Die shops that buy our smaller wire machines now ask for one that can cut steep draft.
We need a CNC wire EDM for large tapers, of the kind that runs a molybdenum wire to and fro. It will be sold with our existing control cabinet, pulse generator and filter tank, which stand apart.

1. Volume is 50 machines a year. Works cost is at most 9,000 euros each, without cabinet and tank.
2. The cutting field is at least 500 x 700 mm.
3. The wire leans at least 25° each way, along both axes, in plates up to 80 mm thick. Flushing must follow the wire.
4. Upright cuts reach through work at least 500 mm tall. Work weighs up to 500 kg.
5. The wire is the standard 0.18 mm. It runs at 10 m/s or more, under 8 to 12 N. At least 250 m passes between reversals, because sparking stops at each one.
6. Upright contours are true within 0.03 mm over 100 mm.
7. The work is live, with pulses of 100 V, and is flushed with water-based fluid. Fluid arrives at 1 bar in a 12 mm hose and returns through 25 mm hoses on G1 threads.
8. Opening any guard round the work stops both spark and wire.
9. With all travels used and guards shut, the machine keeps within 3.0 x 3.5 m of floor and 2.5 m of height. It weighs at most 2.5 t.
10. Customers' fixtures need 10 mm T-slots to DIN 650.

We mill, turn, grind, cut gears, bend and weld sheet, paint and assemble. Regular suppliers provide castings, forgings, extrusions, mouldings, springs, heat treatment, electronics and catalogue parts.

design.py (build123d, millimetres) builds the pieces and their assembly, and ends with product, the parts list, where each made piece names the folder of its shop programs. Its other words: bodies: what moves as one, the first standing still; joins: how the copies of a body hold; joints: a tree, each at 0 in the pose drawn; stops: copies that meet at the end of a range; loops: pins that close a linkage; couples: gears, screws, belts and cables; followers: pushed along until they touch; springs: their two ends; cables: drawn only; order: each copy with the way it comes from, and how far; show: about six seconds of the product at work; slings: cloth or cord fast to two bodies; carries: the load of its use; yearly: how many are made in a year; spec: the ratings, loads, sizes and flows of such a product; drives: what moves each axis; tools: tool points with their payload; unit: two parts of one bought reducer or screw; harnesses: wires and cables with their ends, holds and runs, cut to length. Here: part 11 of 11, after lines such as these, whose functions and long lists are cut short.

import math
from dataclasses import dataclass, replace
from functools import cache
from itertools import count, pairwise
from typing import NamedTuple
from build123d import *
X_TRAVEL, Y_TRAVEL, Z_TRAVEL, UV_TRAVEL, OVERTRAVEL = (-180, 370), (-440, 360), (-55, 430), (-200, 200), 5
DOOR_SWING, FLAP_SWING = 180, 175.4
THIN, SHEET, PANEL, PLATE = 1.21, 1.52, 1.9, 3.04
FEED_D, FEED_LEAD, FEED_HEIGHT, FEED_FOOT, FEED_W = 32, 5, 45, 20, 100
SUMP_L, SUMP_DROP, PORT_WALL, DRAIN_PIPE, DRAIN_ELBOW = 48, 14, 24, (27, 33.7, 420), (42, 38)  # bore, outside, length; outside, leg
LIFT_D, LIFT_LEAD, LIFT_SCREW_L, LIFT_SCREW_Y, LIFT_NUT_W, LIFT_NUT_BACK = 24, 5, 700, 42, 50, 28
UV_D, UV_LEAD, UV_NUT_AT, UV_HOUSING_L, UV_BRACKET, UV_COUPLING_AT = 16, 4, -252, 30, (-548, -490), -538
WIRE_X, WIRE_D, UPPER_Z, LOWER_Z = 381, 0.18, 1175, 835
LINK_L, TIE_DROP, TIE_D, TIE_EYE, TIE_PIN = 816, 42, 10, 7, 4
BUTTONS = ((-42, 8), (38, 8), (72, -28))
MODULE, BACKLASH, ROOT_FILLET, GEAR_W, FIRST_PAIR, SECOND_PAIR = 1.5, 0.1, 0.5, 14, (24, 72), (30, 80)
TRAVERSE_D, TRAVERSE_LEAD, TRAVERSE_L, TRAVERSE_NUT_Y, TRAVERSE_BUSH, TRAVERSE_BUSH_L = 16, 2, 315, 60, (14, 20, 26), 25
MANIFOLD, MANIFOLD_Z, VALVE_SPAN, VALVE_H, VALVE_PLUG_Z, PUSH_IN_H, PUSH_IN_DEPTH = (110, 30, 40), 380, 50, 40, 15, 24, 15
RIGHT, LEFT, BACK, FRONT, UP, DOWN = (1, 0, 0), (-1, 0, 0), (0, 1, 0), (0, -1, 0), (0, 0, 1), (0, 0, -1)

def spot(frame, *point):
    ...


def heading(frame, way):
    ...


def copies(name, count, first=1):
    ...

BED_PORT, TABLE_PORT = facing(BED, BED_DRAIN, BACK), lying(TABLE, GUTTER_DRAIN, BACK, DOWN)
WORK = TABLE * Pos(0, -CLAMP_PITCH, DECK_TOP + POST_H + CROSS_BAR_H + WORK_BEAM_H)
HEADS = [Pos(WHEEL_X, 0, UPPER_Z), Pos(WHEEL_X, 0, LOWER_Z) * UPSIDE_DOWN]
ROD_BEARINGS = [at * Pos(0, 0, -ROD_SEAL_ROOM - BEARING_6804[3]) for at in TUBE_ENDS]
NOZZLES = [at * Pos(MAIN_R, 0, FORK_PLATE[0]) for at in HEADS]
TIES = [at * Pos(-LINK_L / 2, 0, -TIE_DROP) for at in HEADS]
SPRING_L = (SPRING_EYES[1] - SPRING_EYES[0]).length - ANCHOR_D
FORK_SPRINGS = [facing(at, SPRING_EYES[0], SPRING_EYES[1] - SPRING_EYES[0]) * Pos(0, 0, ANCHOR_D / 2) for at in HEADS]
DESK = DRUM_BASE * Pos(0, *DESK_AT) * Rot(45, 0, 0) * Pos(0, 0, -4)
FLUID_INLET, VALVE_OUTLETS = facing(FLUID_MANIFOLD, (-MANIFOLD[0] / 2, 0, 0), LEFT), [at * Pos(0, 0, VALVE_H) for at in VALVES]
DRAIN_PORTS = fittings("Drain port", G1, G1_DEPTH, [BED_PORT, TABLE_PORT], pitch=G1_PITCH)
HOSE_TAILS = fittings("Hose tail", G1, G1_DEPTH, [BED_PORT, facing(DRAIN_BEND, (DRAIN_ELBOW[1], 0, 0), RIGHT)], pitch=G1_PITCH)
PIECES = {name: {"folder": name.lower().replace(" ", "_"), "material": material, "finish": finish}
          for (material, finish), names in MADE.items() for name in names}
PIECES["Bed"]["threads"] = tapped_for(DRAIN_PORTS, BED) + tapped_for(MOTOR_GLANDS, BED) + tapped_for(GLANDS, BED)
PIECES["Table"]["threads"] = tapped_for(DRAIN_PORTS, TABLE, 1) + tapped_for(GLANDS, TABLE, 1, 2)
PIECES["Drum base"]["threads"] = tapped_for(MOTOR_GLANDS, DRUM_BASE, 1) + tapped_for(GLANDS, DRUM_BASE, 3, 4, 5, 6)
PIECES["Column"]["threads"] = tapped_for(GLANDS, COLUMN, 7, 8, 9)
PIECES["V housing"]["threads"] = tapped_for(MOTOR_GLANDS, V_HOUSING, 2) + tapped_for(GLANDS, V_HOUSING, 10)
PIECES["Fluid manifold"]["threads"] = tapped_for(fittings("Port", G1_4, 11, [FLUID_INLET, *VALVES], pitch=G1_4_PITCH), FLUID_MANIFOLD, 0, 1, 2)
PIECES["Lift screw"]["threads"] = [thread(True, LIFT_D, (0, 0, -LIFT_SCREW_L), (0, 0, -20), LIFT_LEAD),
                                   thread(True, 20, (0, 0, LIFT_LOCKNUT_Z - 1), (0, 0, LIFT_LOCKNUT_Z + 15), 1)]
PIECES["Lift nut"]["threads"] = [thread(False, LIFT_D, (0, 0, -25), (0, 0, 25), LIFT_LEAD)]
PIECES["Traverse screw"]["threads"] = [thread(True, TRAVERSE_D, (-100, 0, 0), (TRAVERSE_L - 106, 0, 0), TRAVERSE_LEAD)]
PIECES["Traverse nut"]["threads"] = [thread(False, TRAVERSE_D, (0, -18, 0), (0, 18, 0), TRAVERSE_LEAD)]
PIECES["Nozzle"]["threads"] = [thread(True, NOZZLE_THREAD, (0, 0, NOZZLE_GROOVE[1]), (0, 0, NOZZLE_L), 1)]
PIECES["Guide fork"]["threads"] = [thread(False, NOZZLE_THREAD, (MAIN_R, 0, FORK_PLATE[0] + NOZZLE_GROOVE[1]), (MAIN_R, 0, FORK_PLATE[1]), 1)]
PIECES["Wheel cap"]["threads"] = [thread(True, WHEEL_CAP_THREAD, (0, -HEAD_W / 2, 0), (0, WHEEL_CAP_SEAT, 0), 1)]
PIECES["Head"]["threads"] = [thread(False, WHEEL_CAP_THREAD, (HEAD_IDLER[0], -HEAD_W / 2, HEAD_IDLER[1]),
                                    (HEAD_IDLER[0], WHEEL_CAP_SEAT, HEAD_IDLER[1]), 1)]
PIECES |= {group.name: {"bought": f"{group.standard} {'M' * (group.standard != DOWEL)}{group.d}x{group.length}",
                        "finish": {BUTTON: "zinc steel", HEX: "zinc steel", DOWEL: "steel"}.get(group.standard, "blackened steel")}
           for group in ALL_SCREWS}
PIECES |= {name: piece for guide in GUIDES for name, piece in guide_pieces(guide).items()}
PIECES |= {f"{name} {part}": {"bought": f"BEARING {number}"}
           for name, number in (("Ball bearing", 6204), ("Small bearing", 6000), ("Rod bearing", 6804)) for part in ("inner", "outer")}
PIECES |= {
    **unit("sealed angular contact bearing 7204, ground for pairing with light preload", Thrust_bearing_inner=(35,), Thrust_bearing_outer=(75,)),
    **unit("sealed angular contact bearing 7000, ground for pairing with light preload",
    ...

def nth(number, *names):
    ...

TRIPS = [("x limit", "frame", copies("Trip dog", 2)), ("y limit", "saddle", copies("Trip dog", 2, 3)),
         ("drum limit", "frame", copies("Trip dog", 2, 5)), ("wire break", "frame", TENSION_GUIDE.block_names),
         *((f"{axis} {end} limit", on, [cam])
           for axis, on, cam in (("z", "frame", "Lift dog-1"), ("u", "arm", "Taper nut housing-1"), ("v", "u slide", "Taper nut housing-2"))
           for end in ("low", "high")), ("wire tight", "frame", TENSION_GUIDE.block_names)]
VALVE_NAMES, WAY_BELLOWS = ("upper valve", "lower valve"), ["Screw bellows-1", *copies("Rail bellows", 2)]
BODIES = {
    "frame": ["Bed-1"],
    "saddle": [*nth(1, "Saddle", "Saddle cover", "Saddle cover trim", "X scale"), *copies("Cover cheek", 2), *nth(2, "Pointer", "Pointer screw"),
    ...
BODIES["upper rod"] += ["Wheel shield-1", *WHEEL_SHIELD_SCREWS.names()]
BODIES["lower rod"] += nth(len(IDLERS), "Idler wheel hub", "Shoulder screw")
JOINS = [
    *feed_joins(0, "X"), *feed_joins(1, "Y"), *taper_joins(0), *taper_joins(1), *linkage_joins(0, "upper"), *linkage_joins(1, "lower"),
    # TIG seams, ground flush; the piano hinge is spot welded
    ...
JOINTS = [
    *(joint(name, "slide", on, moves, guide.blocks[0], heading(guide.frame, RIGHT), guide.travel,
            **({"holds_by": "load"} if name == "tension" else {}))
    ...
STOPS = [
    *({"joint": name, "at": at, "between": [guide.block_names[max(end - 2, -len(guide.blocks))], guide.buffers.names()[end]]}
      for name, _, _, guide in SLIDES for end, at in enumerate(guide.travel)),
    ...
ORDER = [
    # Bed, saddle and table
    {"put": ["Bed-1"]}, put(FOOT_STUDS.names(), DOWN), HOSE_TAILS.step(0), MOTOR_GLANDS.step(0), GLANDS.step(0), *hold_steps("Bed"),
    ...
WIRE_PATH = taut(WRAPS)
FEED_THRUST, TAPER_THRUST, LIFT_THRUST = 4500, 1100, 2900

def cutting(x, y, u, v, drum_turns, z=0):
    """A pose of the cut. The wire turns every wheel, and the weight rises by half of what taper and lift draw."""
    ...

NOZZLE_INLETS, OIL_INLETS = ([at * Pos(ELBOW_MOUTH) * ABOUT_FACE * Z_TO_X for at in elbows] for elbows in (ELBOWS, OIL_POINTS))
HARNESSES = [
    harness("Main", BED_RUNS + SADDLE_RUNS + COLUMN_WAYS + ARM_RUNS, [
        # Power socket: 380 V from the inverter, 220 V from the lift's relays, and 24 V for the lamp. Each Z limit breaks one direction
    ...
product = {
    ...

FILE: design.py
    "pieces": PIECES,
    "bodies": BODIES,
    "joins": JOINS,
    "joints": JOINTS,
    "stops": STOPS,
    "loops": [*({"between": ["frame", "lower rod"], "at": spot(at), "axis": RIGHT} for at in ROD_BEARINGS[2:]),
              {"between": ["upper tie", "upper fork"], "at": spot(TIES[0], LINK_L / 2, 0, 0), "axis": BACK},
              {"between": ["lower tie", "lower fork"], "at": spot(TIES[1], LINK_L / 2, 0, 0), "axis": BACK}],
    "couples": [
        {"follows": "x screw", "drive": "x axis", "ratio": -360 / FEED_LEAD, "between": nth(1, "X ball screw", "X ball nut"), "unit": True},
        {"follows": "y screw", "drive": "y axis", "ratio": -360 / FEED_LEAD, "between": nth(1, "Y ball screw", "Y ball nut"), "unit": True},
        {"follows": "u screw", "drive": "u axis", "ratio": -360 / UV_LEAD, "between": nth(1, "Taper ball screw", "Taper ball nut"), "unit": True},
        {"follows": "v screw", "drive": "v axis", "ratio": -360 / UV_LEAD, "between": nth(2, "Taper ball screw", "Taper ball nut"), "unit": True},
        {"follows": "z screw", "drive": "z axis", "ratio": -360 / LIFT_LEAD, "between": nth(1, "Lift screw", "Lift nut")},
        {"follows": "z motor", "drive": "z screw", "between": nth(1, "Motor pulley", "Screw pulley"), "belt": "Lift belt-1"},
        {"follows": "counter gears", "drive": "drum", "ratio": -FIRST_PAIR[0] / FIRST_PAIR[1], "between": nth(1, "Counter gear", "Drum pinion")},
        {"follows": "traverse screw", "drive": "counter gears", "ratio": -SECOND_PAIR[0] / SECOND_PAIR[1],
         "between": nth(1, "Traverse gear", "Counter pinion")},
        {"follows": "traverse", "drive": "traverse screw", "ratio": TRAVERSE_LEAD / 360, "between": nth(1, "Traverse nut", "Traverse screw")},
    ],
    "slings": [["Bellows-1", "frame", "arm"], *([copy, "saddle", "frame"] for copy in WAY_BELLOWS)],
    "springs": [{"copy": f"Fork spring-{n}", "from": [f"{level} rod", spot(at)], "to": [f"{level} fork", spot(at, 0, 0, SPRING_L)]}
                for n, (level, at) in enumerate(zip(("upper", "lower"), FORK_SPRINGS), 1)],
    "followers": [{"joint": body, "between": [f"Switch plunger-{n}", *cams], "toward": 1} for n, (body, _, cams) in enumerate(TRIPS, 1)],
    "drives": [
        # 4 N m running and 6 holding, on a lead of 5
        *({"joint": axis, "by": nth(n, "Feed motor case", "Feed motor shaft"), "rated": FEED_THRUST, "peak": 6700, "speed": 16, "brake": False}
          for n, axis in ((1, "x axis"), (2, "y axis"))),
        # 0.8 N m running and 1.2 holding, on a lead of 4
        *({"joint": axis, "by": nth(n, "Taper motor case", "Taper motor shaft"), "rated": TAPER_THRUST, "peak": 1690, "speed": 10, "brake": False}
          for n, axis in ((1, "u axis"), (2, "v axis"))),
        # 3.5 N m at 54 rpm, doubled by the belt; the screw locks itself
        {"joint": "z axis", "by": nth(1, "Lift motor case", "Lift motor shaft"), "rated": LIFT_THRUST, "peak": 3500, "speed": 2.2, "brake": True},
        {"joint": "drum", "by": nth(1, "Drum motor case", "Drum motor shaft"), "rated": 2.5, "peak": 5.5, "speed": 8400, "brake": False},
    ],
    "tools": [{"on": "Table-1", "at": spot(WORK), "payload_kg": 600}, {"on": "Nozzle-1", "at": spot(NOZZLES[0]), "payload_kg": 1}],
    "carries": [{"on": copies("Work beam", 2), "newtons": 5900}],
    # Supplies, all from the cabinet that stands apart, and the cables that carry them:
    #   power socket   380 V 1.1 A from the inverter to the drum motor, 4 x 1 screened; 220 V 0.3 A to the lift motor, 4 x 0.75, and on to its limits, 2 x 0.5;
    #                  24 V 1.5 A to the lamp, 2 x 0.5; protective earth to the bed, 2.5
    #   motor socket   80 V 5 A from the drives of X and Y, 4 x 1 screened; 40 V 3 A from those of U and V, 4 x 0.75 screened
    #   signal socket  24 V 0.3 A to the relay board, 10 x 0.34; on to buttons, guard switches, limits and tensioner, 0.5; to the sensors, 3 x 0.34
    #   spark sockets  pulses of 100 V, 6 A mean, 6 flexible: plus to the work stand, minus to both contacts and through them to the cutting wire
    "cables": [{"d": WIRE_D, "finish": "steel", "through": WIRE_PATH}],
    "harnesses": HARNESSES,
    "order": ORDER,
    "show": [
        *({"move": cutting(*pose), "seconds": 1}
          for pose in ((95, 0, 150, 0, 20), (0, 95, 0, 150, 40), (-95, 0, -150, 0, 60), (0, -95, 0, -150, 40), (0, 0, 0, 0, 20))),
        {"move": {"latch": 60}, "seconds": 0.4},
        {"move": {"near door": 120, "far door": 120, "flap": FLAP_SWING, **cutting(0, 0, 0, 0, 20, z=130)}, "seconds": 1.6},
    ],
    "spec": {
        "grams": 2000000,  # dry, without cabinet and filter tank
        "size": [None, 2210, None], "volts": 380, "watts": 2500,
        "mates": [["Bed-1", "G1 port"], ["Table-1", "G1 port", spot(TABLE_PORT), BACK], ["Table-1", "T-slot 10"],
                  ["Supply fitting-1", "push-in 12", spot(FLUID_INLET, 0, 0, PUSH_IN_H), LEFT], ["Feed bracket-1", "NEMA 34 mount"],
                  ["Taper bracket-1", "NEMA 23 mount"], ["Motor housing-1", "IEC 71 B5 bell"], ["Feed nut housing-1", "nut housing 32"],
                  ["Bed-1", "rail bed 30"], ["Column-1", "rail bed 20"], ["Upper arm-1", "rail bed 15"],
                  ["Button panel-1", "22 hole", spot(DESK, *BUTTONS[0], PANEL), heading(DESK, UP)], ["Gear housing-1", "housing seat 6204"],
                  ["Drum pinion-1", "keyed hub 12"]],
        # The sparks push nothing: the axes work against friction and wire tension, and Z lifts the arm
        "work": [{"drive": axis, "by": "motor", "out": axis, "travel": travel[1] - travel[0], "newtons": newtons, "rated": rated}
                 for axis, travel, newtons, rated in (("x axis", X_TRAVEL, 400, FEED_THRUST), ("y axis", Y_TRAVEL, 300, FEED_THRUST),
                                                      ("z axis", Z_TRAVEL, 100, LIFT_THRUST), ("u axis", UV_TRAVEL, 60, TAPER_THRUST),
                                                      ("v axis", UV_TRAVEL, 60, TAPER_THRUST))],
        "loads": [{"on": "Main wheel-1", "newtons": 14, "way": [-1, 0, -1], "at": spot(HEADS[0])}, {"joint": "drum", "newton_metres": 2.5}],
        "flows": [*({"of": "water", "bar": 1, "in": spot(FLUID_INLET, 0, 0, PUSH_IN_H - 2), "out": spot(at, 0, 0, PUSH_IN_H - 2), "open": {name: 0},
                     "shut": {name: 90}, "bore": 3}
                    for name, at in zip(VALVE_NAMES, VALVE_OUTLETS)),
                  *({"of": "water", "bar": 1, "in": spot(inlet, 0, 0, -2), "out": spot(nozzle, 0, 0, -2), "bore": 1.5}
                    for inlet, nozzle in zip(NOZZLE_INLETS, NOZZLES)),
                  *({"of": "water", "bar": 0, "in": spot(port, 0, 0, 2 - PORT_WALL), "out": spot(tail, 0, 0, 45), "bore": 18}
                    for port, tail in zip(DRAIN_PORTS.frames, HOSE_TAILS.frames))],
    },
}
